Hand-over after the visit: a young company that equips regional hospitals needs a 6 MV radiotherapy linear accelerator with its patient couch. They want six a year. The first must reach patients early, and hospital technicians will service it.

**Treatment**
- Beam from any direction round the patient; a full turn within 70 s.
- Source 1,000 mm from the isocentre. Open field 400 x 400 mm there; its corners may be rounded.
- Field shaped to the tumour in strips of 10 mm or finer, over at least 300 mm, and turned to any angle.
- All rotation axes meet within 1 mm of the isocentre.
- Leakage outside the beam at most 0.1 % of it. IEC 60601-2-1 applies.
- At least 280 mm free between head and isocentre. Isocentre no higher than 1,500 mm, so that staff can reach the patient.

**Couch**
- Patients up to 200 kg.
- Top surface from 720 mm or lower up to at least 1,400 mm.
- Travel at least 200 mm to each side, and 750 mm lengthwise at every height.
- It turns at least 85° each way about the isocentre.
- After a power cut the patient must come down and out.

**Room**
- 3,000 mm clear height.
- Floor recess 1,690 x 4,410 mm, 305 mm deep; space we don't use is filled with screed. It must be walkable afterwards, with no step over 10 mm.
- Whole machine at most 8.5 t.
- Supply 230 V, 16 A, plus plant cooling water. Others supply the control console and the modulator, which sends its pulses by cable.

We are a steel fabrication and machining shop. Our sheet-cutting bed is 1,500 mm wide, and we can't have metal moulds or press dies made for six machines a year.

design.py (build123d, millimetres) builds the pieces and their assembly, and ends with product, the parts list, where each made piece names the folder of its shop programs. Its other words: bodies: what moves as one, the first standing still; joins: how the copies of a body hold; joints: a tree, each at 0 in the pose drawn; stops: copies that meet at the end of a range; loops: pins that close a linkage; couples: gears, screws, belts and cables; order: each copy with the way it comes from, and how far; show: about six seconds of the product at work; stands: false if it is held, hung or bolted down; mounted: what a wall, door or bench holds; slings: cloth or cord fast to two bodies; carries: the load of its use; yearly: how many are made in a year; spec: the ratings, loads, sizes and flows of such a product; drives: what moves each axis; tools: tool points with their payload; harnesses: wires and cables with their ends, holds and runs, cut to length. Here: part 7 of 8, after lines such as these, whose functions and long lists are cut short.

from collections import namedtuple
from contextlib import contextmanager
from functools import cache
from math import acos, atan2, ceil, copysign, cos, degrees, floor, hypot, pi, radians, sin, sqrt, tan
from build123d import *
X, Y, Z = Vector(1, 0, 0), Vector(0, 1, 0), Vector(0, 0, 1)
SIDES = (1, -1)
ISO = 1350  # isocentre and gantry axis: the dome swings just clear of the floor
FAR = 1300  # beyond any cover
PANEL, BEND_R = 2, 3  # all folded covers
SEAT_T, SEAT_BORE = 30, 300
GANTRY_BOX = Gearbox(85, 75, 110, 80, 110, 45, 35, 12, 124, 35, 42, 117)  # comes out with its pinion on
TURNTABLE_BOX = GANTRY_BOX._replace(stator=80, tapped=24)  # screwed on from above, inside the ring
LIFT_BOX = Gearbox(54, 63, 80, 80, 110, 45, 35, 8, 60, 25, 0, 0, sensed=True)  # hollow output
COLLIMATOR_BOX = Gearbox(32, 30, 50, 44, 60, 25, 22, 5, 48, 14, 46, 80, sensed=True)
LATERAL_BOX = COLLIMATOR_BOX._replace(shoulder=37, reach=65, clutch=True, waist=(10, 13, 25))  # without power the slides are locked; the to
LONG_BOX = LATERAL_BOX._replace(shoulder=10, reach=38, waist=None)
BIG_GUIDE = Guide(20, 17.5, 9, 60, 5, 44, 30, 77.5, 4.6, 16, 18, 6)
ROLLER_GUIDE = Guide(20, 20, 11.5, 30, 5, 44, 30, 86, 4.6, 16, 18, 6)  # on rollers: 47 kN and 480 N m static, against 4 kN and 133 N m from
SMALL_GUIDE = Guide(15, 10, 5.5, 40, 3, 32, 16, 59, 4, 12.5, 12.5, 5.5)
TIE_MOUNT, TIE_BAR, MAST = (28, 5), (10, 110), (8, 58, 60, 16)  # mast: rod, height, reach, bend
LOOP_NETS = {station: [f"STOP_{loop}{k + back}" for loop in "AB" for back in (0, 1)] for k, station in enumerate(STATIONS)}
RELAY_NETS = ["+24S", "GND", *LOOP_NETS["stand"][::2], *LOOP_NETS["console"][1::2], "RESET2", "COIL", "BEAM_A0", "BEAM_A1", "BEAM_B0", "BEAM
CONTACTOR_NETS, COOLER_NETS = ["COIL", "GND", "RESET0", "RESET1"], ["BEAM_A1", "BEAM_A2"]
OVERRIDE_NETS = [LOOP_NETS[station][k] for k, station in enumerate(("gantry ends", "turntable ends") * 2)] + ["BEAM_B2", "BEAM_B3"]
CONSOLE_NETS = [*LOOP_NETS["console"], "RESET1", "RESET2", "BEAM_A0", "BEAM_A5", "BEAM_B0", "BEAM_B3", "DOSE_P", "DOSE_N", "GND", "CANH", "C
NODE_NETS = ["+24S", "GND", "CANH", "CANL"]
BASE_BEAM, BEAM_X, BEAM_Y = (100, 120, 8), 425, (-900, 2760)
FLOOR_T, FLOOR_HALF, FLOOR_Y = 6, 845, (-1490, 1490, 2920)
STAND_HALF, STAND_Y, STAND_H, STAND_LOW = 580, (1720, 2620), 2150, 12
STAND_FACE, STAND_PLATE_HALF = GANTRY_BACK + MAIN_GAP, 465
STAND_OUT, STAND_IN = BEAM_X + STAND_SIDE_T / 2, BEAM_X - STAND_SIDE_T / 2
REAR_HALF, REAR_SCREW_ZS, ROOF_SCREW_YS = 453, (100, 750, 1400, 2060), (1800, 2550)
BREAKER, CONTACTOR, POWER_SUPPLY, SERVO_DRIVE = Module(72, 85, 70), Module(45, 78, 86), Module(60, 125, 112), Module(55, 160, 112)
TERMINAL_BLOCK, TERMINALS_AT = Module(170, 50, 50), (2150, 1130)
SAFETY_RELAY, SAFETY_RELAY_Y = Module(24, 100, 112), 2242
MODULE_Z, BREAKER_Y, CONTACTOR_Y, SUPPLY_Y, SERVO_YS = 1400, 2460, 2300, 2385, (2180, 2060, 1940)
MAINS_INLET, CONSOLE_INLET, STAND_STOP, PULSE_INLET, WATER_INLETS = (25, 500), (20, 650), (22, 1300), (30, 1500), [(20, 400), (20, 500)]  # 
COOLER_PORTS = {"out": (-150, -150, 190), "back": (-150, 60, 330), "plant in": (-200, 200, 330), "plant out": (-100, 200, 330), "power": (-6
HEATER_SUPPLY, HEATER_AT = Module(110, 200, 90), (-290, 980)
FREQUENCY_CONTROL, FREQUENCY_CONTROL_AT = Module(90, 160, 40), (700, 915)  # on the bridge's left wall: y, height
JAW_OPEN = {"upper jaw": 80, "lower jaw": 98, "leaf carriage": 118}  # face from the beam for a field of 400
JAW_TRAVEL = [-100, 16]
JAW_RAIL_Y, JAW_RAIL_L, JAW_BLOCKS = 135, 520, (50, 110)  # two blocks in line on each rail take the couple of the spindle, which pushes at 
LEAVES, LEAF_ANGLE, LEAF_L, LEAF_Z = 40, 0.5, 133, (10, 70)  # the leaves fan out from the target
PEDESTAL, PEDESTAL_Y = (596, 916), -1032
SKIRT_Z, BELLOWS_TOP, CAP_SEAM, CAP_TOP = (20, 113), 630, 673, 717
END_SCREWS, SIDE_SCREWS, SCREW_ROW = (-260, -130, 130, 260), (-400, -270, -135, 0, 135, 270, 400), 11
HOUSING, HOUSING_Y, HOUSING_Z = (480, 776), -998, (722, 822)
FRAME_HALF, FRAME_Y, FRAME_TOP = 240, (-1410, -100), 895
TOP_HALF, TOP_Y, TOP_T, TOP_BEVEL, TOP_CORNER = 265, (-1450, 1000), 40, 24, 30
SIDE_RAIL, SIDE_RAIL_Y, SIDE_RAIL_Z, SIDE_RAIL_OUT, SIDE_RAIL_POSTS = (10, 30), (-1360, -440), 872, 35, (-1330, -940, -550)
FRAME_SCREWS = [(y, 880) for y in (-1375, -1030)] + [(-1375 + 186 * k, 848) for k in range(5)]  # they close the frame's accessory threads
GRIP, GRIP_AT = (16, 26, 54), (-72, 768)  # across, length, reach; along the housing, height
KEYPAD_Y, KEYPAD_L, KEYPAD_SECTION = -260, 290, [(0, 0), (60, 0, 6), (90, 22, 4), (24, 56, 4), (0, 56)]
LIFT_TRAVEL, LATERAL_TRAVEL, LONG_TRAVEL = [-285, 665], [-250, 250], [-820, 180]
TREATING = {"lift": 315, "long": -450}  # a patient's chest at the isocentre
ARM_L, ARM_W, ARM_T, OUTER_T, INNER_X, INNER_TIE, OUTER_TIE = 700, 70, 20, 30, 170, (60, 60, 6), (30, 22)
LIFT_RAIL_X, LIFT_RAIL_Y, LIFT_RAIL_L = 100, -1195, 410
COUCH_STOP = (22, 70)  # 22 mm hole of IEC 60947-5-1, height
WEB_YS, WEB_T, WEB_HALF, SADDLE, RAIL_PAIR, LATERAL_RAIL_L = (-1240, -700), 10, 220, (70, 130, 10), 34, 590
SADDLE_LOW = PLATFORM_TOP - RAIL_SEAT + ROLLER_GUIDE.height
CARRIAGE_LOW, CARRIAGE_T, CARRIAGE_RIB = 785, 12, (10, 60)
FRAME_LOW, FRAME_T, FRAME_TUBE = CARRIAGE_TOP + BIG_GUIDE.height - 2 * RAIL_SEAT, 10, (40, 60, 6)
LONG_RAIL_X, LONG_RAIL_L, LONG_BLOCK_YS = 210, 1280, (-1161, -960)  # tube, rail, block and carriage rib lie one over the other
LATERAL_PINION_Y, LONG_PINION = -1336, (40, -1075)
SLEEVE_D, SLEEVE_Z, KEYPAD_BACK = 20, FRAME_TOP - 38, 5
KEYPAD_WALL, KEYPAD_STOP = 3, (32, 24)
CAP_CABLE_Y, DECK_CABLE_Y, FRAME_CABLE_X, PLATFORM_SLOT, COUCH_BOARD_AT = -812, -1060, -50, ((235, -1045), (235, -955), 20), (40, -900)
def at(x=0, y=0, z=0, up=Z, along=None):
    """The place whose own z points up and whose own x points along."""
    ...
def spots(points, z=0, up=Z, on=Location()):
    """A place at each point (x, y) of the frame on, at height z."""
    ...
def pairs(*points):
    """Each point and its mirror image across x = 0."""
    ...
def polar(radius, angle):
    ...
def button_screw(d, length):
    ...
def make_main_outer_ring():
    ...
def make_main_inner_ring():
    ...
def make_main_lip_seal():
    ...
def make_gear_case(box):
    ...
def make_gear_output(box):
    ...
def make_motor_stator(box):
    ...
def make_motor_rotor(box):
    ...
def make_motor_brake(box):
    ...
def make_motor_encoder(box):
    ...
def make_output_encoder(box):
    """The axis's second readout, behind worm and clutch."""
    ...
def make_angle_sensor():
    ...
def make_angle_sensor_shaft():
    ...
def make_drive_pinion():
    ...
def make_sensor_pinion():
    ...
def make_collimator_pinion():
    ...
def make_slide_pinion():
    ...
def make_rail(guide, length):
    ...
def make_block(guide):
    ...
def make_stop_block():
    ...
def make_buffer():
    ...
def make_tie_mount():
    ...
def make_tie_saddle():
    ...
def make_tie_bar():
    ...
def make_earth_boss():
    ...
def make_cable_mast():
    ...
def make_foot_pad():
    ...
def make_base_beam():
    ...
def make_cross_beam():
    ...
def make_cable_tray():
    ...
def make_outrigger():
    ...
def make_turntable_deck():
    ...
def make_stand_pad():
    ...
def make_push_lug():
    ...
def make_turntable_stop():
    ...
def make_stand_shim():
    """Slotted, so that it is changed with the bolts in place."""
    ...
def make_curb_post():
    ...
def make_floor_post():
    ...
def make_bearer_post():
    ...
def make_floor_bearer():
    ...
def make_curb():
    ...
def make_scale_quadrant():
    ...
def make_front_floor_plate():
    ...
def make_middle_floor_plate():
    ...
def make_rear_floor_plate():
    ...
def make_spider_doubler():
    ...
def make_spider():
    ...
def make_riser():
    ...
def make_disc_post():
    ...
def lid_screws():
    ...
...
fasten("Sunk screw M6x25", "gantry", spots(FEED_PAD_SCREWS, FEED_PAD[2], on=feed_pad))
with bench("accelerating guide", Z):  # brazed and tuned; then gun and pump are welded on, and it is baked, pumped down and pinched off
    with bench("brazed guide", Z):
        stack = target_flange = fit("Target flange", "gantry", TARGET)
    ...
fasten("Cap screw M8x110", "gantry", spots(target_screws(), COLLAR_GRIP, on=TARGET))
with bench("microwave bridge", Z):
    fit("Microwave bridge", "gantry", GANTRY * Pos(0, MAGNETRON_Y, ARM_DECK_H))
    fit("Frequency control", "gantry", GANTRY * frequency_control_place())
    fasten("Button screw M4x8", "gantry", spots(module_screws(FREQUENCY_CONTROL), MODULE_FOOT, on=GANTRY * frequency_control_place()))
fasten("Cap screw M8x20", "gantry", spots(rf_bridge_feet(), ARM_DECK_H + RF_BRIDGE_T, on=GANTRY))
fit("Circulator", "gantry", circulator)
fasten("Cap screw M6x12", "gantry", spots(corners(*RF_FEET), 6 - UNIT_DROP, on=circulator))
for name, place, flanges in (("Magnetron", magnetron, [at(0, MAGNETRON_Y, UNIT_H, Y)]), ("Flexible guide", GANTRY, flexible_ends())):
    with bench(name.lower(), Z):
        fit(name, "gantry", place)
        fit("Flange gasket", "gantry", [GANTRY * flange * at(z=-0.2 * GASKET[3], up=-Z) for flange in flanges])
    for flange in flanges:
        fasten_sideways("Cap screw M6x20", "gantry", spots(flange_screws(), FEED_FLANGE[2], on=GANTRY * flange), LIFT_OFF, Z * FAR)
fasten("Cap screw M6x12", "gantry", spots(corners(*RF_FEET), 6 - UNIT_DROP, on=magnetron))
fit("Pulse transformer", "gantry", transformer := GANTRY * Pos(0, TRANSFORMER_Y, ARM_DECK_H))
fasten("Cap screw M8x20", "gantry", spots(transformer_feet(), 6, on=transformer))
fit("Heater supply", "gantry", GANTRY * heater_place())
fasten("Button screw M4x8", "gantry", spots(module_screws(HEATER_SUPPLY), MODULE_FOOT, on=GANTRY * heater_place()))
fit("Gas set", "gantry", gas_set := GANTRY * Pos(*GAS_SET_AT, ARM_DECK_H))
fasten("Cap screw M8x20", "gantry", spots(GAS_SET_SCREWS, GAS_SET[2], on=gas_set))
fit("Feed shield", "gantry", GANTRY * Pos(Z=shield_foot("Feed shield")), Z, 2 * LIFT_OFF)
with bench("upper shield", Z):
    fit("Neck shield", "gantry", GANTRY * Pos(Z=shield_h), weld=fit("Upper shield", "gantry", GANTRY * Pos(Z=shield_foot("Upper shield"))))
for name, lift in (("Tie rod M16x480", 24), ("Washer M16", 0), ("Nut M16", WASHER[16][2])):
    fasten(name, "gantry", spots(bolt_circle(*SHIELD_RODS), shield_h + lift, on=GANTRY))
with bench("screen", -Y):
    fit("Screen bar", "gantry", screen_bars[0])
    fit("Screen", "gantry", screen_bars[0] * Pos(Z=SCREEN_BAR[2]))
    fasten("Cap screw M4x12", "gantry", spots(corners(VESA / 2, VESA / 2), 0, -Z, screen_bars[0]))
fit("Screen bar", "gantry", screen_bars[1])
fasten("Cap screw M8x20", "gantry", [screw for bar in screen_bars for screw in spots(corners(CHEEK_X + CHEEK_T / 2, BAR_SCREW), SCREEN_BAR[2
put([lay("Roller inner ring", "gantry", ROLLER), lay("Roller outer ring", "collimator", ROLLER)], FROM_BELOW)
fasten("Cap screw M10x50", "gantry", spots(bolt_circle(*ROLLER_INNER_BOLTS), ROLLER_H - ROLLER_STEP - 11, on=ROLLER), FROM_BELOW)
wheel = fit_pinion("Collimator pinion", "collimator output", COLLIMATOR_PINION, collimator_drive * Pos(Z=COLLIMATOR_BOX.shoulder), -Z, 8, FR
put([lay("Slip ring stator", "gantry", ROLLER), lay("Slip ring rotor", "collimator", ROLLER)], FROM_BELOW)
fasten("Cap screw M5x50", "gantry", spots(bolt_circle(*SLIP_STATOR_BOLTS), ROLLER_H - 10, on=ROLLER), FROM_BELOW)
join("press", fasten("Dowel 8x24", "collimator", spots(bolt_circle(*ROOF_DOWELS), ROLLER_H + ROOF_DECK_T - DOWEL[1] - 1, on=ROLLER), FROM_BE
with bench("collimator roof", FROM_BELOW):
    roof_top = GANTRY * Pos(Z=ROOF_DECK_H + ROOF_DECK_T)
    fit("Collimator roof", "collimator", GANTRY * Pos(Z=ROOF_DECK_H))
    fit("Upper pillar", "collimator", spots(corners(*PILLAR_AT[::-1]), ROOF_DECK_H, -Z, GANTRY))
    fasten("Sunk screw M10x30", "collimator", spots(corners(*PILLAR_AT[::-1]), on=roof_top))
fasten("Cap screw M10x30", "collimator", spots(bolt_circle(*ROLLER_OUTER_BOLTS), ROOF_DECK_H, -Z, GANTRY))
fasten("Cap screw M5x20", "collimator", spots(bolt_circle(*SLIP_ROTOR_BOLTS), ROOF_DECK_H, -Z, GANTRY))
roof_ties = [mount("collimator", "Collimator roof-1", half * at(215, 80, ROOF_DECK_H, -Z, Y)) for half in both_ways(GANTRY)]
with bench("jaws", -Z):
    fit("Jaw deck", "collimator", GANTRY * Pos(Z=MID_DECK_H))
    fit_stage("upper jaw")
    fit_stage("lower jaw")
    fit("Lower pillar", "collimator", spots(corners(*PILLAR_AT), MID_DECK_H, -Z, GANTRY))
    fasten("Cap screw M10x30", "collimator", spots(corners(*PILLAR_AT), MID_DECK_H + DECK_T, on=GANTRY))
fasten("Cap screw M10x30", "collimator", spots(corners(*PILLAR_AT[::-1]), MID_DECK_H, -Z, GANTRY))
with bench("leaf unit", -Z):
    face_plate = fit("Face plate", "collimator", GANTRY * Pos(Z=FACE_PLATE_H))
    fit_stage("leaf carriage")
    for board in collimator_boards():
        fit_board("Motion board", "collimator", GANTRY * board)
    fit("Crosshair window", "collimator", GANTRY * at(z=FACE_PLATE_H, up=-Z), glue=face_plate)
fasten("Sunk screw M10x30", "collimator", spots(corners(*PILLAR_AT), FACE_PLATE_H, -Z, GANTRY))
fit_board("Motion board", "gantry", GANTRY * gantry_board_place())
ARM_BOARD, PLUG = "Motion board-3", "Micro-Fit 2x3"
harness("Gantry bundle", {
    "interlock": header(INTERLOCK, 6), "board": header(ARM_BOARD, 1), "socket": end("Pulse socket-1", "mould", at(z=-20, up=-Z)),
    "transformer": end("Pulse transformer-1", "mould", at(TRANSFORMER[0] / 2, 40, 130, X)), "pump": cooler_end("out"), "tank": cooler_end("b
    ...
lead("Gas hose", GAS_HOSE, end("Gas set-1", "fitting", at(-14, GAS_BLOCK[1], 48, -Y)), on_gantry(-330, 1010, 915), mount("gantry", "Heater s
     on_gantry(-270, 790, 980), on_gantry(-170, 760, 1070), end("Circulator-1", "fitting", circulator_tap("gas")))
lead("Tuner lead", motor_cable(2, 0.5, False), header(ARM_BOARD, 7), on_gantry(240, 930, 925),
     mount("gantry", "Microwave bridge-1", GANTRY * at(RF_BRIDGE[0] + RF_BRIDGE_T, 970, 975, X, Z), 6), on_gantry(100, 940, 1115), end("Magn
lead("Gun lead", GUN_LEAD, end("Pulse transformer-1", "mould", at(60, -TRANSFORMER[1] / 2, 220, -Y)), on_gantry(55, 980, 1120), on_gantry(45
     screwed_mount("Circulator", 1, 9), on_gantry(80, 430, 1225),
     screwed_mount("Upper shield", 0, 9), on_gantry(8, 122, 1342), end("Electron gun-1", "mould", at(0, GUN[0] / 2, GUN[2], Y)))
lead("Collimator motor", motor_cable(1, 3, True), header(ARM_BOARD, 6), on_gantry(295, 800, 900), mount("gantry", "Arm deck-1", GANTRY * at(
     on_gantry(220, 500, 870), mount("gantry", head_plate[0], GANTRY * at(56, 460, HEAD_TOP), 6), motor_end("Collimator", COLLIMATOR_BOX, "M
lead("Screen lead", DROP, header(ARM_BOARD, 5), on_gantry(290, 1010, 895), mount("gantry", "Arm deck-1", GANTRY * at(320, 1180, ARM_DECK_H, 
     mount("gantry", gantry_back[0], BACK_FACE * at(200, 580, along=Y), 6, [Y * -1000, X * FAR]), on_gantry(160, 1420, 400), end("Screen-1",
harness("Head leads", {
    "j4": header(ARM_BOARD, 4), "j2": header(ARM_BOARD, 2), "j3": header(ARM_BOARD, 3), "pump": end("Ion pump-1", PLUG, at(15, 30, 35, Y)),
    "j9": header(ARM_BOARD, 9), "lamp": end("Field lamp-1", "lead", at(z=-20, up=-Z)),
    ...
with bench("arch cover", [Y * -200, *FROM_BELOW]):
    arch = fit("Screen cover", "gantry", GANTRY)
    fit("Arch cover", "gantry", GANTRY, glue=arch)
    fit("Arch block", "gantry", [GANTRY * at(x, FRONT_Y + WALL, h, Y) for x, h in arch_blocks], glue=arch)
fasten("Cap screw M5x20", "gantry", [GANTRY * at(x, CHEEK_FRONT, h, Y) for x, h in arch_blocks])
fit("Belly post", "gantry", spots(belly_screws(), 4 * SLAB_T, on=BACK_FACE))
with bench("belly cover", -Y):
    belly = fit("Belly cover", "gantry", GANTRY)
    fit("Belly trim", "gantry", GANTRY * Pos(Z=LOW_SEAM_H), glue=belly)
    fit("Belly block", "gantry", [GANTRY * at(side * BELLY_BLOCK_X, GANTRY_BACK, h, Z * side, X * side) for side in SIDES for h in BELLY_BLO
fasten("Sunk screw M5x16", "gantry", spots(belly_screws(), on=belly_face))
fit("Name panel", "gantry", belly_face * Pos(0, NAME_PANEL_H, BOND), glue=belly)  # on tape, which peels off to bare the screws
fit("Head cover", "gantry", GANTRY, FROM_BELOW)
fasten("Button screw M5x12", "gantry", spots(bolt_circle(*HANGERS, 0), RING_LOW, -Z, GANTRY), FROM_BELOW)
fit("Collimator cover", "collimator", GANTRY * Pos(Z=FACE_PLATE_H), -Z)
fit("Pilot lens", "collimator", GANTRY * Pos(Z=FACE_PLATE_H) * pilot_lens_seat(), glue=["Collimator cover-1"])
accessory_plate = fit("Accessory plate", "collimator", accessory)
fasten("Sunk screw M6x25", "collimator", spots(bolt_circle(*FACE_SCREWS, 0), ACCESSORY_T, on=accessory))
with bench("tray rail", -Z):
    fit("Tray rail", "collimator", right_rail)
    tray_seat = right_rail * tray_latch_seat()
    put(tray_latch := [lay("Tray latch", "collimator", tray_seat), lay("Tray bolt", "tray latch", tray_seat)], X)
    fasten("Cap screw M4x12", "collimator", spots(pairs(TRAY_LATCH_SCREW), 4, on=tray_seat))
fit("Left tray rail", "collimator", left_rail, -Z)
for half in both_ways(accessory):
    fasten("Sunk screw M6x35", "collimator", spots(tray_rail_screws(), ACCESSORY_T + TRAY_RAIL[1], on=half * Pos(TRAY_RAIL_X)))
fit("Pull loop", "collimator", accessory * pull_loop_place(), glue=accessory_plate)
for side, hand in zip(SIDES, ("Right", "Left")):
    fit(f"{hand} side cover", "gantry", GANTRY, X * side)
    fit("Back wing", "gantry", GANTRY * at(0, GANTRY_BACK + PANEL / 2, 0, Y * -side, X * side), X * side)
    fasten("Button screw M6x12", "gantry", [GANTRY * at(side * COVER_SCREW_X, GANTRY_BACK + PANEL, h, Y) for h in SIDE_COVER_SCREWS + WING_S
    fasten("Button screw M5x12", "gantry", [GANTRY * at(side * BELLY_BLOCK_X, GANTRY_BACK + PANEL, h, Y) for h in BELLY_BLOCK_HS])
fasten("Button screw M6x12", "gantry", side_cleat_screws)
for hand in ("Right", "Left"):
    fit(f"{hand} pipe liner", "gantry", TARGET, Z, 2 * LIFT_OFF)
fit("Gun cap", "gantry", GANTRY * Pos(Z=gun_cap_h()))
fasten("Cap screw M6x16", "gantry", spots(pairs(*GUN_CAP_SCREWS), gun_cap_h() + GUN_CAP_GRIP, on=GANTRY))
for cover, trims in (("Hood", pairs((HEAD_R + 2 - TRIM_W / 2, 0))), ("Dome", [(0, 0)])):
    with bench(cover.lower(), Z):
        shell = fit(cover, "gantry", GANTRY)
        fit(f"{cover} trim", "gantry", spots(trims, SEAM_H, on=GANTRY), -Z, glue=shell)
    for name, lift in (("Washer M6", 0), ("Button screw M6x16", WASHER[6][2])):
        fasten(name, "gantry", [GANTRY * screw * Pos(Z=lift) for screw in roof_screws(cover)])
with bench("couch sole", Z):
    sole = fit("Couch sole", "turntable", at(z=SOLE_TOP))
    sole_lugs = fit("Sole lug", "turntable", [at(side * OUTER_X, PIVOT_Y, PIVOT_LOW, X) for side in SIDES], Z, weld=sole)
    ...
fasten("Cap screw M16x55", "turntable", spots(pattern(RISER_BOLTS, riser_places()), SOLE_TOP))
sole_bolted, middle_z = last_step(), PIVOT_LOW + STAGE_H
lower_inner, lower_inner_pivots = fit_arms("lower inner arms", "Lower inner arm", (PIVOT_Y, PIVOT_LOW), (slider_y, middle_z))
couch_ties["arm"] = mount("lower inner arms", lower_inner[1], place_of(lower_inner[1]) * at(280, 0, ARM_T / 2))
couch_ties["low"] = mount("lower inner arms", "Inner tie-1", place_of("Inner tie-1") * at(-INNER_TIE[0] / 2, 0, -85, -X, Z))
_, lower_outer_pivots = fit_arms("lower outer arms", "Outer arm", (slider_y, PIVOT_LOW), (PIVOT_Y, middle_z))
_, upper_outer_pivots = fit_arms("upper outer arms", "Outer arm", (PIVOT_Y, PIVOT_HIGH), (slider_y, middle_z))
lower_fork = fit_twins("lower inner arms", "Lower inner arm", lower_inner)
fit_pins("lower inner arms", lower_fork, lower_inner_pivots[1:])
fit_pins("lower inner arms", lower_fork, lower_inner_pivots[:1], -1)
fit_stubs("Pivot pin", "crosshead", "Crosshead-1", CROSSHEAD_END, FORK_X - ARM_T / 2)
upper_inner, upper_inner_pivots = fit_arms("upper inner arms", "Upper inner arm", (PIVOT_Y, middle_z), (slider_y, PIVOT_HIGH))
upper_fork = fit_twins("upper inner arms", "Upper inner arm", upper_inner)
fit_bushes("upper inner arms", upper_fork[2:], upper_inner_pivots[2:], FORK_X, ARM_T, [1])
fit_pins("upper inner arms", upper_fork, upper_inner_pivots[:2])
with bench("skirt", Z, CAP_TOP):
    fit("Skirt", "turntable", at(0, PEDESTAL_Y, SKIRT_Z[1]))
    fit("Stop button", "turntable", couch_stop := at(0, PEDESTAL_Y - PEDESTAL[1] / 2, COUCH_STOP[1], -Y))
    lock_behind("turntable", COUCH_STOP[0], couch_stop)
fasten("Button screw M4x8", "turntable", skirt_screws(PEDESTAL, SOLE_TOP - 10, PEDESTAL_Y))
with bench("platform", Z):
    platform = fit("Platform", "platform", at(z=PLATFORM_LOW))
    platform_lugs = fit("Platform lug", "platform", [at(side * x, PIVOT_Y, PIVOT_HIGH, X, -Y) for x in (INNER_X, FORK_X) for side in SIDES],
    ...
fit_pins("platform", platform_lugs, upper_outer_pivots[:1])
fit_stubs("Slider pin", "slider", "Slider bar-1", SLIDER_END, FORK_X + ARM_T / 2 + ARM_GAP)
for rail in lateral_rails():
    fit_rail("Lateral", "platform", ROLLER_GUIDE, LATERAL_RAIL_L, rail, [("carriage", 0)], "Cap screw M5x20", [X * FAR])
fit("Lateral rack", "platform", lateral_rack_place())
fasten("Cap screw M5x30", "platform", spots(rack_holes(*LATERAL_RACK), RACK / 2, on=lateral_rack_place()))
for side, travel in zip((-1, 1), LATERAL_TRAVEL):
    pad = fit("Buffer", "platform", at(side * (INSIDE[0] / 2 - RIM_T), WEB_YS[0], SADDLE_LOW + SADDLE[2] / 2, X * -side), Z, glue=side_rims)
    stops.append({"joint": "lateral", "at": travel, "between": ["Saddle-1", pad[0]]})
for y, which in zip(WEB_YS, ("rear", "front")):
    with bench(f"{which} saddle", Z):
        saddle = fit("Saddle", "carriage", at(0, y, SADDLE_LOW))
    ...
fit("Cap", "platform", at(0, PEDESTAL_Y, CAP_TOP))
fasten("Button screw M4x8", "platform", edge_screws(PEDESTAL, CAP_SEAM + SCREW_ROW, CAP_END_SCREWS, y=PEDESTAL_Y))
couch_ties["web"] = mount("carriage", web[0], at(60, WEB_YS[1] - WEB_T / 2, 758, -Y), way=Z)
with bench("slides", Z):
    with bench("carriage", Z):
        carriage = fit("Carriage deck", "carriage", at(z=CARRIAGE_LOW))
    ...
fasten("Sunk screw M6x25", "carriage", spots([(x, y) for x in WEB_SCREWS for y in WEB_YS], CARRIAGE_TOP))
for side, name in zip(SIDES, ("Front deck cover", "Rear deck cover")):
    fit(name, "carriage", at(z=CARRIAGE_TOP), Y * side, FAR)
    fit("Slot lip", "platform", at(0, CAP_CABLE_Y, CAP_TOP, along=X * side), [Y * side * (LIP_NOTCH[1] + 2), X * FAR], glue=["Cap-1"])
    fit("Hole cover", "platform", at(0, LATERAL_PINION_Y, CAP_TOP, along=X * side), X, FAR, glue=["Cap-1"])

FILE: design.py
fasten("Sunk screw M6x35", "carriage", spots(deck_cover_screws(), HOUSING_Z[1]))
frame_ties = [mount("top", frame_floor[0], at(x, y, FRAME_LOW + FRAME_T, along=way), 6, [Z * LIFT_OFF, X * FAR]) for x, y, way in ((100, -790, Y), (100, -400, Y), (FRAME_CABLE_X, -160, X))]
slide("lateral", "platform", "carriage", at(0, WEB_YS[0], SADDLE_LOW, X), LATERAL_TRAVEL)
slide("long", "carriage", "top", at(0, LONG_PINION[1], FRAME_LOW, Y), LONG_TRAVEL, after={"lift": TREATING["lift"]})  # below the top of the belly cover, the controller ends the travel at +20
for side, name in zip(SIDES, ("Keypad housing", "Left keypad housing")):
    out = X * side
    fasten("Button screw M4x8", "top", [at(side * FRAME_HALF, *screw, out) for screw in FRAME_SCREWS])
    fit("Rail spacer", "top", [at(side * FRAME_HALF, y, SIDE_RAIL_Z, out) for y in SIDE_RAIL_POSTS])
    fit("Side rail", "top", at(side * (FRAME_HALF + SIDE_RAIL_OUT), 0, SIDE_RAIL_Z, out))
    fasten("Sunk screw M6x55", "top", [at(side * (FRAME_HALF + SIDE_RAIL_OUT + SIDE_RAIL[0]), y, SIDE_RAIL_Z, out) for y in SIDE_RAIL_POSTS])
    console = at(side * FRAME_HALF, KEYPAD_Y, FRAME_TOP - FRAME_TUBE[1], Y * -side, out)
    with bench(name.lower(), out):
        housing = fit(name, "top", console, out)
        fit("Stop button", "top", console * keypad_stop(side))
        lock_behind("top", COUCH_STOP[0], console * keypad_stop(side), KEYPAD_WALL, [Y * -100, out * 17, heading(console * keypad_face()) * LIFT_OFF])
    fasten("Button screw M5x12", "top", [console * at(KEYPAD_BACK, 40, along, X) for along in (-100, 100)])
    fit("Keypad", "top", console * keypad_face(), glue=housing)  # on its own adhesive gasket, which peels off


# From the stand through the pit, up the turntable's axis and along the scissor arms to the carriage
def drive_end(k, by, x, depth):
    return end(f"Servo drive-{k}", by, at(x, 0, depth, -Y), keyed="by coding pins and label")


def on_plate(y, z, d=8, along=Y):
    return mount("base", "Gear plate-1", GEAR_FACE * at(y, z, along=along), d)


COUCH_BOARD, MOTOR_PLUG = "Motion board-4", "pluggable 5.08 8"

harness("Couch bundle", {
    "j7": header(INTERLOCK, 7), "j4": header(INTERLOCK, 4), "j10": header(INTERLOCK, 10), "drive1": drive_end(1, "pluggable 5.08 10", 0, 58), "drive2": drive_end(2, MOTOR_PLUG, 0, 58),
    "lift": motor_end("Lift", LIFT_BOX, "M17 10"), "turntable": motor_end("Turntable", TURNTABLE_BOX, "M17 8"), "sensor": sensor_end(1),
    "stop": end("Stop button-1", "screw", at(STAND_STOP[0] / 2, 0, -14, X)), "board": header(COUCH_BOARD, 1, exit=Y), "stand": stand_earths["couch"], "couch": couch_earth,
    "motors": on_plate(2150, 1000, 16), "signals": on_plate(2440, 875, 13), **pit_ties, **couch_ties,
    "sole": bar_tie(sole_bar, 100, 17), "high": tie("Outer tie-2", place_of("Outer tie-2").position - Vector(85, OUTER_TIE[0] / 2 + 4.3), X),
    "saddle": {**bar_tie(saddle_bar, 85, 8), "along": Vector(0, *polar(1, 20))}},
    [["drive1", (510, 2170, 1160), "motors"], ["drive2", (510, 2110, 1160), "motors", (420, 2180, 700), (380, 2200, 300), "side"], ["j7", (510, 2395, 1000), "signals"], ["j10", (500, 2450, 1000), "signals"],
     ["j4", (505, 2475, 1010), "signals", (420, 2380, 700), (380, 2230, 300), "side"],
     ["stand", (385, 2255, 230), "side"], ["sole", (60, -612, 195), (125, -650, 125), "couch"],
     ["side", (275, 2150, -110), (285, 2030, -240), "pit1", "pit2", "pit3", "pit4"], ["pit4", (250, 110, -250), "turntable"], ["pit4", "pit5", (290, -330, -255), (175, -290, -245), "sensor"],
     ["pit4", (250, 30, -262), (65, 0, -235), (0, 20, -120), (0, -40, -28), "hub", "spoke", (0, -575, -12), "sole"], ["sole", (45, -620, 215), (125, -680, 228), "lift"],
     ["sole", (50, -615, 190), (110, -640, 110), (135, -730, 55), (220, -800, 50), "edge1", "edge2", (180, -1455, 55), "stop"],
     ["sole", (-60, -625, 210), (-140, -740, 170), "arm", "low", (30, -1100, 292), (105, -1135, 358), (25, -1180, 404), "high",
      (-140, -1130, 455), (-140, -1000, 500), (-135, -790, 600), "pivot", (170, -770, 645), "under",
      (235, -1000, 662), "lateral", (-90, -1060, 685), "saddle", (9, CAP_CABLE_Y, 716), (12, -755, 748), "web", (112, -775, 760), "board"]],
    [(COUCH_TRUNK, "j7", "board"), (control_cable(LOOP_NETS["skirt"]), "j4", "stop"), (control_cable(NODE_NETS + LOOP_NETS["turntable ends"]), "j10", "sensor"),
     (servo_cable(1, 2), "drive1", "lift"), (servo_cable(2), "drive2", "turntable")],
    [earth("stand.1", "couch.1")], wrapped=["side"], after=sole_bolted)
lead("Lateral motor", motor_cable(3, 3, True, True), header(COUCH_BOARD, 8, exit=-Y), lateral_tie, motor_end("Lateral", LATERAL_BOX, "Micro-Fit 2x5"), after=carriage_open)
lead("Long motor", motor_cable(2, 3, True, True), header(COUCH_BOARD, 7, exit=-Y), long_tie, motor_end("Long", LONG_BOX, "Micro-Fit 2x5"), after=carriage_open)
keypad_way = [Vector(side * (FRAME_HALF - FRAME_TUBE[0] / 2), KEYPAD_Y, SLEEVE_Z) for side in SIDES]
stop_a, stop_a_back, stop_b, stop_b_back = LOOP_NETS["keypads"]
keypad_bus, keypad_loops = ["+24B", "GND", "", "", "CANH", "CANL"], ([stop_a, "LINK_A", stop_b, "LINK_B"], ["LINK_A", stop_a_back, "LINK_B", stop_b_back])
keypad_end = lambda k, x: end(f"Keypad-{k}", "Micro-Fit 2x5", at(x, 0, -6, -Z), fitted_in_place=True, keyed="by label")
lead("Keypad lead", control_cable(keypad_bus + LOOP_NETS["keypads"]), header(COUCH_BOARD, 5, exit=-X), keypad_tie, (FRAME_CABLE_X, -1040, 758), tie(mast[0], point(place_of(mast[0]), -MAST[0] / 2 - 3.1, 0, 18), Z),
     tie(mast[0], point(place_of(mast[0]), 45, 0, MAST[1] + MAST[0] / 2 + 3.1), Y), (25, -1295, 850), frame_ties[0], frame_ties[1], keypad_way[0] - Y * 4, keypad_end(1, -10), after=carriage_open)
lead("Keypad link", control_cable(keypad_bus + keypad_loops[1]), keypad_end(1, 10), keypad_way[0] + Y * 4, frame_ties[2], keypad_way[1], keypad_end(2, 0))
for k, (side, nets) in enumerate(zip(SIDES, keypad_loops), 1):
    lead(f"Keypad stop {k}", control_cable(nets), end(f"Keypad-{k}", "lead", at(-side * 50, 0, -6, -Z)), end(f"Stop button-{k + 1}", "screw", at(z=-20, up=-Z)), after=f"Stop button-{k + 1}")

# In the stand
lead("Gantry motor", servo_cable(3), drive_end(3, MOTOR_PLUG, 0, 58), on_plate(1990, 1000, 9), (400, 1970, 700), (280, 1760, 790),
     mount("base", stand_plate[0], at(250, STAND_FACE + SEAT_T, ISO - 300, Y, Z), 9), (60, 1720, 1240), (-110, 1725, 1220), motor_end("Gantry", GANTRY_BOX, "M17 8"))
lead("Gantry sensor", control_cable(NODE_NETS + LOOP_NETS["gantry ends"]), header(INTERLOCK, 9), (510, 2440, 1100), on_plate(2520, 1220, 6), (480, 2520, 1290), on_plate(2515, 1560, 6), (440, 2400, 1720), (380, 2000, 1760),
     mount("base", stand_sides[0], at(STAND_IN, 1800, 1750, -X), 6), mount("base", stand_plate[0], at(50, STAND_FACE + SEAT_T, ISO + 350, Y), 6), sensor_end(2))
lead("Drive bus 1", DRIVE_BUS, header(INTERLOCK, 8), (510, 2370, 1150), on_plate(2290, 1215, 6, X), (520, 2200, 1290), drive_end(1, PLUG, 12, 92))
for k in (1, 2):
    lead(f"Drive bus {k + 1}", DRIVE_BUS, drive_end(k, PLUG, -12, 92), (532, sum(SERVO_YS[k - 1:k + 1]) / 2, MODULE_Z - 60), drive_end(k + 1, PLUG, 12, 92))


def mains(start, finish, poles, amps, rail=""):
    colours = {"L": "brown", "N": "blue", "PE": "green-yellow"}
    return [[pole if pole == "PE" else rail + pole, f"{start}.{pole}", f"{finish}.{pole}", f"2.5 mm2 {colours[pole]} 600 V", 0 if pole == "PE" else amps] for pole in poles]


lead("Contactor coil", control_cable(CONTACTOR_NETS), header(INTERLOCK, 2), (505, 2330, 1160), (512, 2305, 1300), terminals("Contactor-1", "1234", 70))
lead("Safety relay lead", control_cable(RELAY_NETS), header(INTERLOCK, 11), (535, 2410, 1130), (535, 2270, 1270), end("Safety relay-1", "pluggable 3.81 12", at(0, 0, 75, -Y, Z)))
harness("Supply lead", {"supply": terminals("Power supply-1", "12", 80), "j1": header(INTERLOCK, 1)}, [["supply", (515, 2385, 1280), "j1"]],
        wires=[["+24IN", "supply.1", "j1.1", "4 mm2 red", 18], ["GND", "supply.2", "j1.2", "4 mm2 blue", 18]])
trunk = [on_plate(y, MODULE_Z - 110, d, X) for y, d in ((2520, 8), (2425, 8), (2340, 13), (2260, 16), (2000, 8))]
backup_ties = {"plate": on_plate(2112, 900, 10), "side": mount("base", stand_sides[1], at(-STAND_IN, 2060, 850, X, Z), 10)}
output_ties = {"side": mount("base", stand_sides[1], at(-STAND_IN, 2270, 1600, X, Z)), "plate": on_plate(2420, 1600)}
cooler_tie, guard_tie, console_tie, inlet_tie = on_plate(2070, 900), on_plate(2395, 875, 5), on_plate(2495, 875), mount("base", stand_sides[0], at(STAND_OUT, 2580, 900, X, Z))


fit_stand_side(1, "Right")

# What ends on the stand's sides
INSIDE_END = at(z=-20, up=-Z)


harness("Mains", {
    "inlet": terminals("Mains inlet-1", EARTHED, -20, way=-Z), "breaker in": terminals("Breaker-1", LIVE, 20, BREAKER.width / 4), "breaker out": terminals("Breaker-1", LIVE, 45, BREAKER.width / 4),
    "backed out": terminals("Breaker-1", LIVE, 45, -BREAKER.width / 4), "backed feed": terminals("Terminal block-1", LIVE, 38, 24, TERMINAL_BLOCK.height, Y),
    "supply": terminals("Power supply-1", EARTHED, 25), "contactor in": terminals("Contactor-1", LIVE, 20), "contactor out": terminals("Contactor-1", LIVE, 42),
    "feed": block_end(EARTHED, 70), "to supply": block_end(EARTHED, 46), "to contactor": block_end(LIVE, 24), "switched": block_end(LIVE, 4),
    "side": inlet_tie, **dict(zip(("t1", "t2", "t3", "t4"), trunk))},
    [["inlet", (490, 2540, 600), "side", (470, 2570, 1220), "t1", "t2", "t3", "t4"], ["breaker in", "t1"], ["breaker out", "t2"], ["supply", "t3"],
     *([name, "t4"] for name in ("contactor in", "contactor out", "feed", "to supply", "to contactor", "switched", "backed feed")), ["backed out", "t3"]],
    wires=mains("inlet", "breaker in", LIVE, 13, "IN ") + mains("inlet", "feed", ["PE"], 0) + mains("breaker out", "feed", LIVE, 13) + mains("to supply", "supply", EARTHED, 2, "BACKED ")
    + mains("backed out", "backed feed", LIVE, 10, "BACKED ") + mains("to contactor", "contactor in", LIVE, 8, "BACKED ") + mains("contactor out", "switched", LIVE, 8, "DRIVE "))
for k, (x, holds) in enumerate(((-20, {}), (-44, {}), (-68, {"t5": trunk[4]})), 1):
    harness(f"Drive mains {k}", {"block": block_end(EARTHED, x), **holds, "drive": terminals(f"Servo drive-{k}", EARTHED, 22)}, [["block", *holds, "drive"]], wires=mains("block", "drive", EARTHED, 4, "DRIVE "))
harness("Cooler lead", {"block": block_end(EARTHED, -70, -Y), "plate": cooler_tie, "cooler": terminals("Cooler-1", EARTHED, COOLER_PORTS["power"][2], *COOLER_PORTS["power"][:2], Z, 5)},
        [["block", "plate", (400, 2050, 720), (50, 2000, 560), "cooler"]], wires=mains("block", "cooler", EARTHED, 2.5))
lead("Cooler guard", pair_cable(*COOLER_NETS), header(INTERLOCK, 13), (500, 2400, 1000), guard_tie, (420, 2370, 740), (230, 2350, 700), end("Cooler-1", "M12 4", at(*COOLER_PORTS["guard"])))
harness("Backup input", {"block": block_end(EARTHED, -46, -Y), **backup_ties, "in": terminals("Backup supply-1", EARTHED, 0, -75, 180, -Z)},
        [["block", "plate"], ["plate", (400, 2090, 740), (0, 2060, 690), (-360, 2060, 740), "side"], ["side", "in"]], wires=mains("block", "in", EARTHED, 10), wrapped=["plate"])
harness("Backup output", {"out": terminals("Backup supply-1", LIVE, 0, 150, -250, -Z), **output_ties, "breaker": terminals("Breaker-1", LIVE, 20, -BREAKER.width / 4, BREAKER.height, Y)},
        [["out", "side"], ["side", (-330, 2280, 1710), (0, 2330, 1740), (380, 2400, 1730), "plate"], ["plate", "breaker"]], wires=mains("out", "breaker", LIVE, 10, "UPS "), wrapped=["side"])
harness("Earth strap", {"block": block_end(["PE"], 50, -Y), "frame": stand_earths["supply"]}, [["block", (462, 2235, 980), "frame"]], wires=[earth("block.PE", "frame.1")])
lead("Stand stop", control_cable(LOOP_NETS["stand"]), header(INTERLOCK, 3), (515, 2470, 1170), (520, 2520, 1270), end("Stop button-4", "screw", INSIDE_END))
lead("Override lead", control_cable(OVERRIDE_NETS), header(INTERLOCK, 15), (520, 2460, 1120), (522, 2530, 1190), end("Override switch-1", "screw", INSIDE_END, pitch=3))
lead("Console lead", control_cable(CONSOLE_NETS), header(INTERLOCK, 5), (520, 2490, 1040), console_tie, (500, 2520, 700), end("Console socket-1", "solder", INSIDE_END))
for k, port in enumerate(("plant in", "plant out")):
    lead(f"Water {port}", HOSE, end(f"Water union-{k + 1}", "fitting", INSIDE_END), (-440, 2440, 470 + 110 * k), (-270 + 60 * k, 2400, 560 + 70 * k), cooler_end(port))


# Last covers of couch and stand
order[-1].append({"put": [lay("Bellows", "turntable", at(0, PEDESTAL_Y, SKIRT_Z[1]))], "in_place": "opened"})
joins += [["Bellows-1", "Skirt-1", "glue"], ["Bellows-1", "Platform-1", "glue"]]  # hook-and-loop tape at both ends and down the seam
for side, name in zip(SIDES, ("Carriage panel", "Rear carriage panel")):
    fit("Cap band", "platform", at(0, PEDESTAL_Y, BELLOWS_TOP, along=X * side), Vector(side, side).normalized())
    fit(name, "carriage", at(0, HOUSING_Y, HOUSING_Z[0], along=X * side), Y * side, HOUSING[1])
fasten("Button screw M4x8", "platform", edge_screws(PEDESTAL, CAP_SEAM - SCREW_ROW, y=PEDESTAL_Y))
fasten("Button screw M4x8", "carriage", housing_screws(HOUSING, CARRIAGE_LOW + CARRIAGE_T / 2, HOUSING_Y))
fit("Hand grip", "carriage", [at(side * (LONG_RAIL_X + CARRIAGE_RIB[0] / 2), HOUSING_Y + side * GRIP_AT[0], GRIP_AT[1], X * side) for side in SIDES])
fit("Couch top", "top", at(z=FRAME_TOP))
fasten("Sunk screw M6x50", "top", spots(top_screws(), FRAME_TOP + TOP_T))
fit("Disc lid", "turntable", at())
fasten("Sunk screw M6x16", "turntable", spots(lid_screws(), FLOOR_T))
fit("Rear panel", "base", at(0, STAND_Y[1], 0, -Y), Y)
fasten("Button screw M6x12", "base", [at(x, STAND_Y[1], z, Y) for x, z in pairs(*((BEAM_X, z) for z in REAR_SCREW_ZS))])
fasten("Button screw M6x12", "base", [GANTRY_RING * screw for screw in foot_screws()])
fit("Stand roof", "base", at(z=STAND_H - PANEL))
fasten("Button screw M6x12", "base", spots(pairs(*((BEAM_X, y) for y in ROOF_SCREW_YS)), STAND_H))

# A round field of 240 at the isocentre; beyond it the leaves close to a gap of 1
FIELD_SHUT = -35

field_r = JAW_OPEN["leaf carriage"] - JAW_TRAVEL[1] + FIELD_SHUT
round_field = {f"leaf {bank}-{k}": round(sqrt(max(field_r ** 2 - y ** 2, 0.25)) - field_r, 1) for bank in (1, 2) for k, (y, _) in enumerate(leaf_row(sum(LEAF_Z) / 2, leaf_places()), 1)}


if __name__ == "__main__":
    assembly = Compound(children=[
        *copies("Base beam", make_base_beam()),  # Base beam
        *copies("Cross beam", make_cross_beam()),  # Cross beam
        *copies("Outrigger", make_outrigger()),  # Outrigger
        *copies("Cable tray", make_cable_tray()),  # Cable tray
        *copies("Foot pad", make_foot_pad()),  # Foot pad
        *copies("Turntable deck", make_turntable_deck()),  # Turntable deck
        *copies("Stand pad", make_stand_pad()),  # Stand pad
        *copies("Push lug", make_push_lug()),  # Push lug
        *copies("Turntable stop", make_turntable_stop()),  # Turntable stop
        *copies("Stand shim", make_stand_shim()),  # Stand shim
        *copies("Curb post", make_curb_post()),  # Curb post
        *copies("Floor post", make_floor_post()),  # Floor post
        *copies("Bearer post", make_bearer_post()),  # Bearer post
        *copies("Floor bearer", make_floor_bearer()),  # Floor bearer
        *copies("Curb", make_curb()),  # Curb
        *copies("Turntable gear case", make_gear_case(TURNTABLE_BOX)),  # Turntable gear case
        *copies("Turntable gear output", make_gear_output(TURNTABLE_BOX)),  # Turntable gear output
        *copies("Turntable motor stator", make_motor_stator(TURNTABLE_BOX)),  # Turntable motor stator
        *copies("Turntable motor rotor", make_motor_rotor(TURNTABLE_BOX)),  # Turntable motor rotor
        *copies("Turntable motor brake", make_motor_brake(TURNTABLE_BOX)),  # Turntable motor brake
        *copies("Turntable motor encoder", make_motor_encoder(TURNTABLE_BOX)),  # Turntable motor encoder
        *copies("Angle sensor", make_angle_sensor()),  # Angle sensor
        *copies("Angle sensor shaft", make_angle_sensor_shaft()),  # Angle sensor shaft
        *copies("Main inner ring", make_main_inner_ring()),  # Main inner ring
        *copies("Main outer ring", make_main_outer_ring()),  # Main outer ring
        *copies("Main lip seal", make_main_lip_seal()),  # Main lip seal
        *copies("Drive pinion", make_drive_pinion()),  # Drive pinion
        *copies("Sensor pinion", make_sensor_pinion()),  # Sensor pinion
        *copies("Tie mount", make_tie_mount()),  # Tie mount
        *copies("Tie saddle", make_tie_saddle()),  # Tie saddle
        *copies("Spider", make_spider()),  # Spider
        *copies("Riser", make_riser()),  # Riser
        *copies("Spider doubler", make_spider_doubler()),  # Spider doubler
        *copies("Disc post", make_disc_post()),  # Disc post
        *copies("Front floor plate", make_front_floor_plate()),  # Front floor plate
        *copies("Middle floor plate", make_middle_floor_plate()),  # Middle floor plate
        *copies("Rear floor plate", make_rear_floor_plate()),  # Rear floor plate
        *copies("Scale quadrant", make_scale_quadrant()),  # Scale quadrant
        *copies("Front disc half", make_front_disc_half()),  # Front disc half
        *copies("Rear disc half", make_rear_disc_half()),  # Rear disc half
        *copies("Stand plate", make_stand_plate()),  # Stand plate
        *copies("Stand side", make_stand_side()),  # Stand side
        *copies("Stand foot", make_stand_foot()),  # Stand foot
        *copies("Stand tie", make_stand_tie()),  # Stand tie
        *copies("Tie bar", make_tie_bar()),  # Tie bar
        *copies("Cleat", make_cleat()),  # Cleat
        *copies("Door stop", make_door_stop()),  # Door stop
        *copies("Earth boss", make_earth_boss()),  # Earth boss
        *copies("Buffer", make_buffer()),  # Buffer
        *copies("Gantry gear case", make_gear_case(GANTRY_BOX)),  # Gantry gear case
        *copies("Gantry gear output", make_gear_output(GANTRY_BOX)),  # Gantry gear output
        *copies("Gantry motor stator", make_motor_stator(GANTRY_BOX)),  # Gantry motor stator
        *copies("Gantry motor rotor", make_motor_rotor(GANTRY_BOX)),  # Gantry motor rotor
        *copies("Gantry motor brake", make_motor_brake(GANTRY_BOX)),  # Gantry motor brake
        *copies("Gantry motor encoder", make_motor_encoder(GANTRY_BOX)),  # Gantry motor encoder
        *copies("Gear plate", make_gear_plate()),  # Gear plate
        *copies("Breaker", module_body(BREAKER, 0)),  # Breaker
        *copies("Power supply", module_body(POWER_SUPPLY, 9)),  # Power supply
        *copies("Contactor", module_body(CONTACTOR, 0)),  # Contactor
        *copies("Safety relay", module_body(SAFETY_RELAY, 0)),  # Safety relay
        *copies("Backup supply", make_backup_supply()),  # Backup supply
        *copies("Servo drive", module_body(SERVO_DRIVE, 9)),  # Servo drive
        *copies("Terminal block", module_body(TERMINAL_BLOCK, 0)),  # Terminal block
        *copies("Board spacer", make_board_spacer()),  # Board spacer
        *copies("Interlock board", make_interlock_board()),  # Interlock board
        *copies("Cooler", make_cooler()),  # Cooler
        *copies("Left stand panel", make_left_stand_panel()),  # Left stand panel
        *copies("Stop block", make_stop_block()),  # Stop block
        *copies("Left door", make_left_door()),  # Left door
        *copies("Hinge pin", make_hinge_pin()),  # Hinge pin
        *copies("Hinge eye", make_hinge_eye()),  # Hinge eye
        *copies("Latch body", make_latch_body()),  # Latch body
        *copies("Latch handle", make_latch_handle()),  # Latch handle
        *copies("Ring nut M22", ring_nut(22)),  # Ring nut M22
        *copies("Latch tongue", make_latch_tongue()),  # Latch tongue
        *copies("Pulse socket", panel_socket(PULSE_INLET[0])),  # Pulse socket
        *copies("Ring nut M30", ring_nut(30)),  # Ring nut M30
        *copies("Water union", panel_socket(WATER_INLETS[0][0])),  # Water union
        *copies("Ring nut M20", ring_nut(20)),  # Ring nut M20
        *copies("Gantry back", make_gantry_back()),  # Gantry back
        *copies("Gantry cheek", make_gantry_cheek()),  # Gantry cheek
        *copies("Cable bridge", make_cable_bridge()),  # Cable bridge
        *copies("Gantry rib", make_gantry_rib()),  # Gantry rib
        *copies("Arm deck", make_arm_deck()),  # Arm deck
        *copies("Head plate", make_head_plate()),  # Head plate
        *copies("Cover hanger", make_cover_hanger()),  # Cover hanger
        *copies("Dome front post", make_dome_front_post()),  # Dome front post
        *copies("Dome rear post", make_dome_rear_post()),  # Dome rear post
        *copies("Hood front post", make_hood_front_post()),  # Hood front post
        *copies("Hood rear post", make_hood_rear_post()),  # Hood rear post
        *copies("Counterweight slab", make_counterweight_slab()),  # Counterweight slab
        *copies("Front slab", make_front_slab()),  # Front slab
        *copies("Trim weight", make_trim_weight()),  # Trim weight
        *copies("Collimator gear case", make_gear_case(COLLIMATOR_BOX)),  # Collimator gear case
        *copies("Collimator gear output", make_gear_output(COLLIMATOR_BOX)),  # Collimator gear output
        *copies("Collimator motor stator", make_motor_stator(COLLIMATOR_BOX)),  # Collimator motor stator
        *copies("Collimator motor rotor", make_motor_rotor(COLLIMATOR_BOX)),  # Collimator motor rotor
        *copies("Collimator motor brake", make_motor_brake(COLLIMATOR_BOX)),  # Collimator motor brake
        *copies("Collimator motor encoder", make_motor_encoder(COLLIMATOR_BOX)),  # Collimator motor encoder
        *copies("Collimator output encoder", make_output_encoder(COLLIMATOR_BOX)),  # Collimator output encoder
        *copies("Beam housing", make_beam_housing()),  # Beam housing
        *copies("Mirror frame", make_mirror_frame()),  # Mirror frame
        *copies("Mirror film", make_mirror_film()),  # Mirror film
        *copies("Field lamp", make_field_lamp()),  # Field lamp
        *copies("Monitor chamber", make_monitor_chamber()),  # Monitor chamber
        *copies("Flattening filter", make_flattening_filter()),  # Flattening filter
        *copies("Lower primary layer", make_lower_primary_layer()),  # Lower primary layer
        *copies("Middle primary layer", make_middle_primary_layer()),  # Middle primary layer
        *copies("Upper primary layer", make_upper_primary_layer()),  # Upper primary layer
        *copies("Target flange", make_target_flange()),  # Target flange
        *copies("Target", make_target()),  # Target
        *copies("Coupler cell", make_coupler_cell()),  # Coupler cell
        *copies("Guide cell", make_guide_cell()),  # Guide cell
        *copies("Buncher cell", make_buncher_cell()),  # Buncher cell
        *copies("End cell", make_end_cell()),  # End cell
        *copies("Iris disc", make_iris_disc()),  # Iris disc
        *copies("Water plug", make_water_plug()),  # Water plug
        *copies("Gun collar", make_gun_collar()),  # Gun collar
        *copies("Pinch tube", make_pinch_tube()),  # Pinch tube
        *copies("Feed guide", make_feed_guide()),  # Feed guide
        *copies("Feed flange", make_feed_flange()),  # Feed flange
        *copies("Feed window", make_feed_window()),  # Feed window
        *copies("Pump stub", make_pump_stub()),  # Pump stub
        *copies("Cooling pipe", make_cooling_pipe()),  # Cooling pipe
        *copies("Electron gun", make_electron_gun()),  # Electron gun
        *copies("Ion pump", make_ion_pump()),  # Ion pump
        *copies("Microwave bridge", make_microwave_bridge()),  # Microwave bridge
        *copies("Circulator", make_circulator()),  # Circulator
        *copies("Magnetron", make_magnetron()),  # Magnetron
        *copies("Flexible guide", make_flexible_guide()),  # Flexible guide
        *copies("Flange gasket", make_flange_gasket()),  # Flange gasket
        *copies("Heater supply", module_body(HEATER_SUPPLY, 7)),  # Heater supply
        *copies("Frequency control", module_body(FREQUENCY_CONTROL, 0)),  # Frequency control
        *copies("Gas set", make_gas_set()),  # Gas set
        *copies("Pulse transformer", make_pulse_transformer()),  # Pulse transformer
        *copies("Lower shield", make_lower_shield()),  # Lower shield
        *copies("Middle shield", make_middle_shield()),  # Middle shield
        *copies("Upper shield", make_upper_shield()),  # Upper shield
        *copies("Feed shield", make_feed_shield()),  # Feed shield
        *copies("Feed pad", make_feed_pad()),  # Feed pad
        *copies("Neck shield", make_neck_shield()),  # Neck shield
        *copies("Target collar", make_target_collar()),  # Target collar
        *copies("Right pipe liner", make_right_pipe_liner()),  # Right pipe liner
        *copies("Left pipe liner", make_left_pipe_liner()),  # Left pipe liner
        *copies("Gun cap", make_gun_cap()),  # Gun cap
        *copies("Screen bar", make_screen_bar()),  # Screen bar
        *copies("Screen", make_screen()),  # Screen
        *copies("Roller inner ring", make_roller_inner_ring()),  # Roller inner ring
        *copies("Roller outer ring", make_roller_outer_ring()),  # Roller outer ring
        *copies("Collimator pinion", make_collimator_pinion()),  # Collimator pinion
        *copies("Slip ring stator", make_slip_ring_stator()),  # Slip ring stator
        *copies("Slip ring rotor", make_slip_ring_rotor()),  # Slip ring rotor
        *copies("Collimator roof", make_collimator_roof()),  # Collimator roof
        *copies("Upper pillar", make_upper_pillar()),  # Upper pillar
        *copies("Jaw deck", make_jaw_deck()),  # Jaw deck
        *copies("Jaw block", make_block(SMALL_GUIDE)),  # Jaw block
        *copies("Jaw rail", make_rail(SMALL_GUIDE, JAW_RAIL_L)),  # Jaw rail
        *copies("Spindle bracket", make_spindle_bracket()),  # Spindle bracket
        *copies("Jaw yoke", make_jaw_yoke()),  # Jaw yoke
        *copies("Jaw", make_jaw()),  # Jaw
        *copies("Spindle nut", make_spindle_nut()),  # Spindle nut
        *copies("Spindle motor", make_spindle_motor()),  # Spindle motor
        *copies("Spindle", make_spindle()),  # Spindle
        *copies("Lower pillar", make_lower_pillar()),  # Lower pillar
        *copies("Face plate", make_face_plate()),  # Face plate
        *copies("Leaf guide", make_leaf_guide()),  # Leaf guide
        *copies("Bank cheek", make_bank_cheek()),  # Bank cheek
        *copies("Leaf motor plate", make_leaf_motor_plate()),  # Leaf motor plate
        *copies("Leaf motor", make_leaf_motor()),  # Leaf motor
        *copies("Leaf nut", make_leaf_nut()),  # Leaf nut
        *copies("Leaf driver", make_leaf_driver()),  # Leaf driver
        *copies("Leaf", make_leaf()),  # Leaf
        *copies("Even leaf", make_even_leaf()),  # Even leaf
        *copies("Motion board", make_motion_board()),  # Motion board
        *copies("Crosshair window", make_crosshair_window()),  # Crosshair window
        *copies("Screen cover", make_screen_cover()),  # Screen cover
        *copies("Arch cover", make_arch_cover()),  # Arch cover
        *copies("Arch block", make_arch_block()),  # Arch block
        *copies("Belly post", make_belly_post()),  # Belly post
        *copies("Belly cover", make_belly_cover()),  # Belly cover
        *copies("Belly trim", make_belly_trim()),  # Belly trim
        *copies("Belly block", make_belly_block()),  # Belly block
        *copies("Name panel", make_name_panel()),  # Name panel
        *copies("Head cover", make_head_cover()),  # Head cover
        *copies("Collimator cover", make_collimator_cover()),  # Collimator cover
        *copies("Accessory plate", make_accessory_plate()),  # Accessory plate
        *copies("Tray rail", make_tray_rail()),  # Tray rail
        *copies("Left tray rail", make_left_tray_rail()),  # Left tray rail
        *copies("Tray latch", make_tray_latch()),  # Tray latch
        *copies("Tray bolt", make_tray_bolt()),  # Tray bolt
        *copies("Pilot lens", make_pilot_lens()),  # Pilot lens
        *copies("Pull loop", make_pull_loop()),  # Pull loop
        *copies("Right side cover", make_right_side_cover()),  # Right side cover
        *copies("Back wing", make_back_wing()),  # Back wing
        *copies("Left side cover", make_left_side_cover()),  # Left side cover
        *copies("Hood", make_hood()),  # Hood
        *copies("Hood trim", make_hood_trim()),  # Hood trim
        *copies("Dome", make_dome()),  # Dome
        *copies("Dome trim", make_dome_trim()),  # Dome trim
        *copies("Couch sole", make_couch_sole()),  # Couch sole
        *copies("Sole lug", make_sole_lug()),  # Sole lug
        *copies("Thrust plate", make_thrust_plate()),  # Thrust plate
        *copies("Sole rib", make_sole_rib()),  # Sole rib
        *copies("Lift stop", make_lift_stop()),  # Lift stop
        *copies("Pivot bush", make_pivot_bush()),  # Pivot bush
        *copies("Shim pack", make_shim_pack()),  # Shim pack
        *copies("Lift block", make_block(BIG_GUIDE)),  # Lift block
        *copies("Lift rail", make_rail(BIG_GUIDE, LIFT_RAIL_L)),  # Lift rail
        *copies("Crosshead", make_crosshead()),  # Crosshead
        *copies("Thrust bearing", make_thrust_bearing()),  # Thrust bearing
        *copies("Thrust inner ring", make_thrust_inner_ring()),  # Thrust inner ring
        *copies("Ball screw", make_ball_screw()),  # Ball screw
        *copies("Ball nut", make_ball_nut()),  # Ball nut
        *copies("Shaft nut", make_shaft_nut()),  # Shaft nut
        *copies("Shaft key", make_shaft_key()),  # Shaft key
        *copies("Gearbox spacer", make_gearbox_spacer()),  # Gearbox spacer
        *copies("Lift gear case", make_gear_case(LIFT_BOX)),  # Lift gear case
        *copies("Lift gear output", make_gear_output(LIFT_BOX)),  # Lift gear output
        *copies("Lift motor stator", make_motor_stator(LIFT_BOX)),  # Lift motor stator
        *copies("Lift motor rotor", make_motor_rotor(LIFT_BOX)),  # Lift motor rotor
        *copies("Lift motor brake", make_motor_brake(LIFT_BOX)),  # Lift motor brake
        *copies("Lift motor encoder", make_motor_encoder(LIFT_BOX)),  # Lift motor encoder
        *copies("Lift output encoder", make_output_encoder(LIFT_BOX)),  # Lift output encoder
        *copies("Inner tie", make_inner_tie()),  # Inner tie
        *copies("Lower inner arm", make_lower_inner_arm()),  # Lower inner arm
        *copies("Outer tie", make_outer_tie()),  # Outer tie
        *copies("Outer arm", make_outer_arm()),  # Outer arm
        *copies("Pivot pin", make_pivot_pin()),  # Pivot pin
        *copies("Slider pin", make_slider_pin()),  # Slider pin
        *copies("Circlip", make_circlip()),  # Circlip
        *copies("Upper inner arm", make_upper_inner_arm()),  # Upper inner arm
        *copies("Skirt", make_skirt()),  # Skirt
        *copies("Stop button", make_stop_button()),  # Stop button
        *copies("Override switch", make_override_switch()),  # Override switch
        *copies("Platform", make_platform()),  # Platform
        *copies("Platform lug", make_platform_lug()),  # Platform lug
        *copies("Side rim", make_side_rim()),  # Side rim
        *copies("End rim", make_end_rim()),  # End rim
        *copies("Slider bar", make_slider_bar()),  # Slider bar
        *copies("Lateral block", make_block(ROLLER_GUIDE)),  # Lateral block
        *copies("Lateral rail", make_rail(ROLLER_GUIDE, LATERAL_RAIL_L)),  # Lateral rail
        *copies("Lateral rack", make_lateral_rack()),  # Lateral rack
        *copies("Saddle", make_saddle()),  # Saddle
        *copies("Carriage web", make_carriage_web()),  # Carriage web
        *copies("Cap", make_cap()),  # Cap
        *copies("Carriage deck", make_carriage_deck()),  # Carriage deck
        *copies("Carriage rib", make_carriage_rib()),  # Carriage rib
        *copies("Stop dog", make_stop_dog()),  # Stop dog
        *copies("Cable mast", make_cable_mast()),  # Cable mast
        *copies("Lateral gear case", make_gear_case(LATERAL_BOX)),  # Lateral gear case
        *copies("Lateral gear output", make_gear_output(LATERAL_BOX)),  # Lateral gear output
        *copies("Lateral motor stator", make_motor_stator(LATERAL_BOX)),  # Lateral motor stator
        *copies("Lateral motor rotor", make_motor_rotor(LATERAL_BOX)),  # Lateral motor rotor
        *copies("Lateral motor brake", make_motor_brake(LATERAL_BOX)),  # Lateral motor brake
        *copies("Lateral motor encoder", make_motor_encoder(LATERAL_BOX)),  # Lateral motor encoder
        *copies("Lateral output encoder", make_output_encoder(LATERAL_BOX)),  # Lateral output encoder
        *copies("Slide pinion", make_slide_pinion()),  # Slide pinion
        *copies("Long gear case", make_gear_case(LONG_BOX)),  # Long gear case
        *copies("Long gear output", make_gear_output(LONG_BOX)),  # Long gear output
        *copies("Long motor stator", make_motor_stator(LONG_BOX)),  # Long motor stator
        *copies("Long motor rotor", make_motor_rotor(LONG_BOX)),  # Long motor rotor
        *copies("Long motor brake", make_motor_brake(LONG_BOX)),  # Long motor brake
        *copies("Long motor encoder", make_motor_encoder(LONG_BOX)),  # Long motor encoder
        *copies("Long output encoder", make_output_encoder(LONG_BOX)),  # Long output encoder
        *copies("Frame floor", make_frame_floor()),  # Frame floor
        *copies("Right frame tube", make_right_frame_tube()),  # Right frame tube
        *copies("Left frame tube", make_left_frame_tube()),  # Left frame tube
        *copies("Frame end", make_frame_end()),  # Frame end
        *copies("Cable sleeve", make_cable_sleeve()),  # Cable sleeve
        *copies("Long block", make_block(BIG_GUIDE)),  # Long block
        *copies("Long rail", make_rail(BIG_GUIDE, LONG_RAIL_L)),  # Long rail
        *copies("Long rack", make_long_rack()),  # Long rack
        *copies("Slot lip", make_slot_lip()),  # Slot lip
        *copies("Hole cover", make_hole_cover()),  # Hole cover
        *copies("Rail spacer", make_rail_spacer()),  # Rail spacer
        *copies("Side rail", make_side_rail()),  # Side rail
        *copies("Keypad housing", make_keypad_housing()),  # Keypad housing
        *copies("Left keypad housing", make_left_keypad_housing()),  # Left keypad housing
        *copies("Keypad", make_keypad()),  # Keypad
        *copies("Right stand panel", make_right_stand_panel()),  # Right stand panel
        *copies("Right door", make_right_door()),  # Right door
        *copies("Mains inlet", panel_socket(MAINS_INLET[0])),  # Mains inlet
        *copies("Ring nut M25", ring_nut(25)),  # Ring nut M25
        *copies("Console socket", panel_socket(CONSOLE_INLET[0])),  # Console socket
        *copies("Bellows", make_bellows()),  # Bellows
        *copies("Cap band", make_cap_band()),  # Cap band
        *copies("Carriage panel", make_carriage_panel()),  # Carriage panel
        *copies("Rear carriage panel", make_rear_carriage_panel()),  # Rear carriage panel
        *copies("Front deck cover", make_front_deck_cover()),  # Front deck cover
        *copies("Rear deck cover", make_rear_deck_cover()),  # Rear deck cover
        *copies("Rail cap", make_rail_cap()),  # Rail cap
        *copies("Hand grip", make_hand_grip()),  # Hand grip
        *copies("Couch top", make_couch_top()),  # Couch top
        *copies("Disc lid", make_disc_lid()),  # Disc lid
        *copies("Rear panel", make_rear_panel()),  # Rear panel
        *copies("Stand roof", make_stand_roof()),  # Stand roof
        *copies("Button screw M4x8", button_screw(4, 8)),  # Button screw M4x8
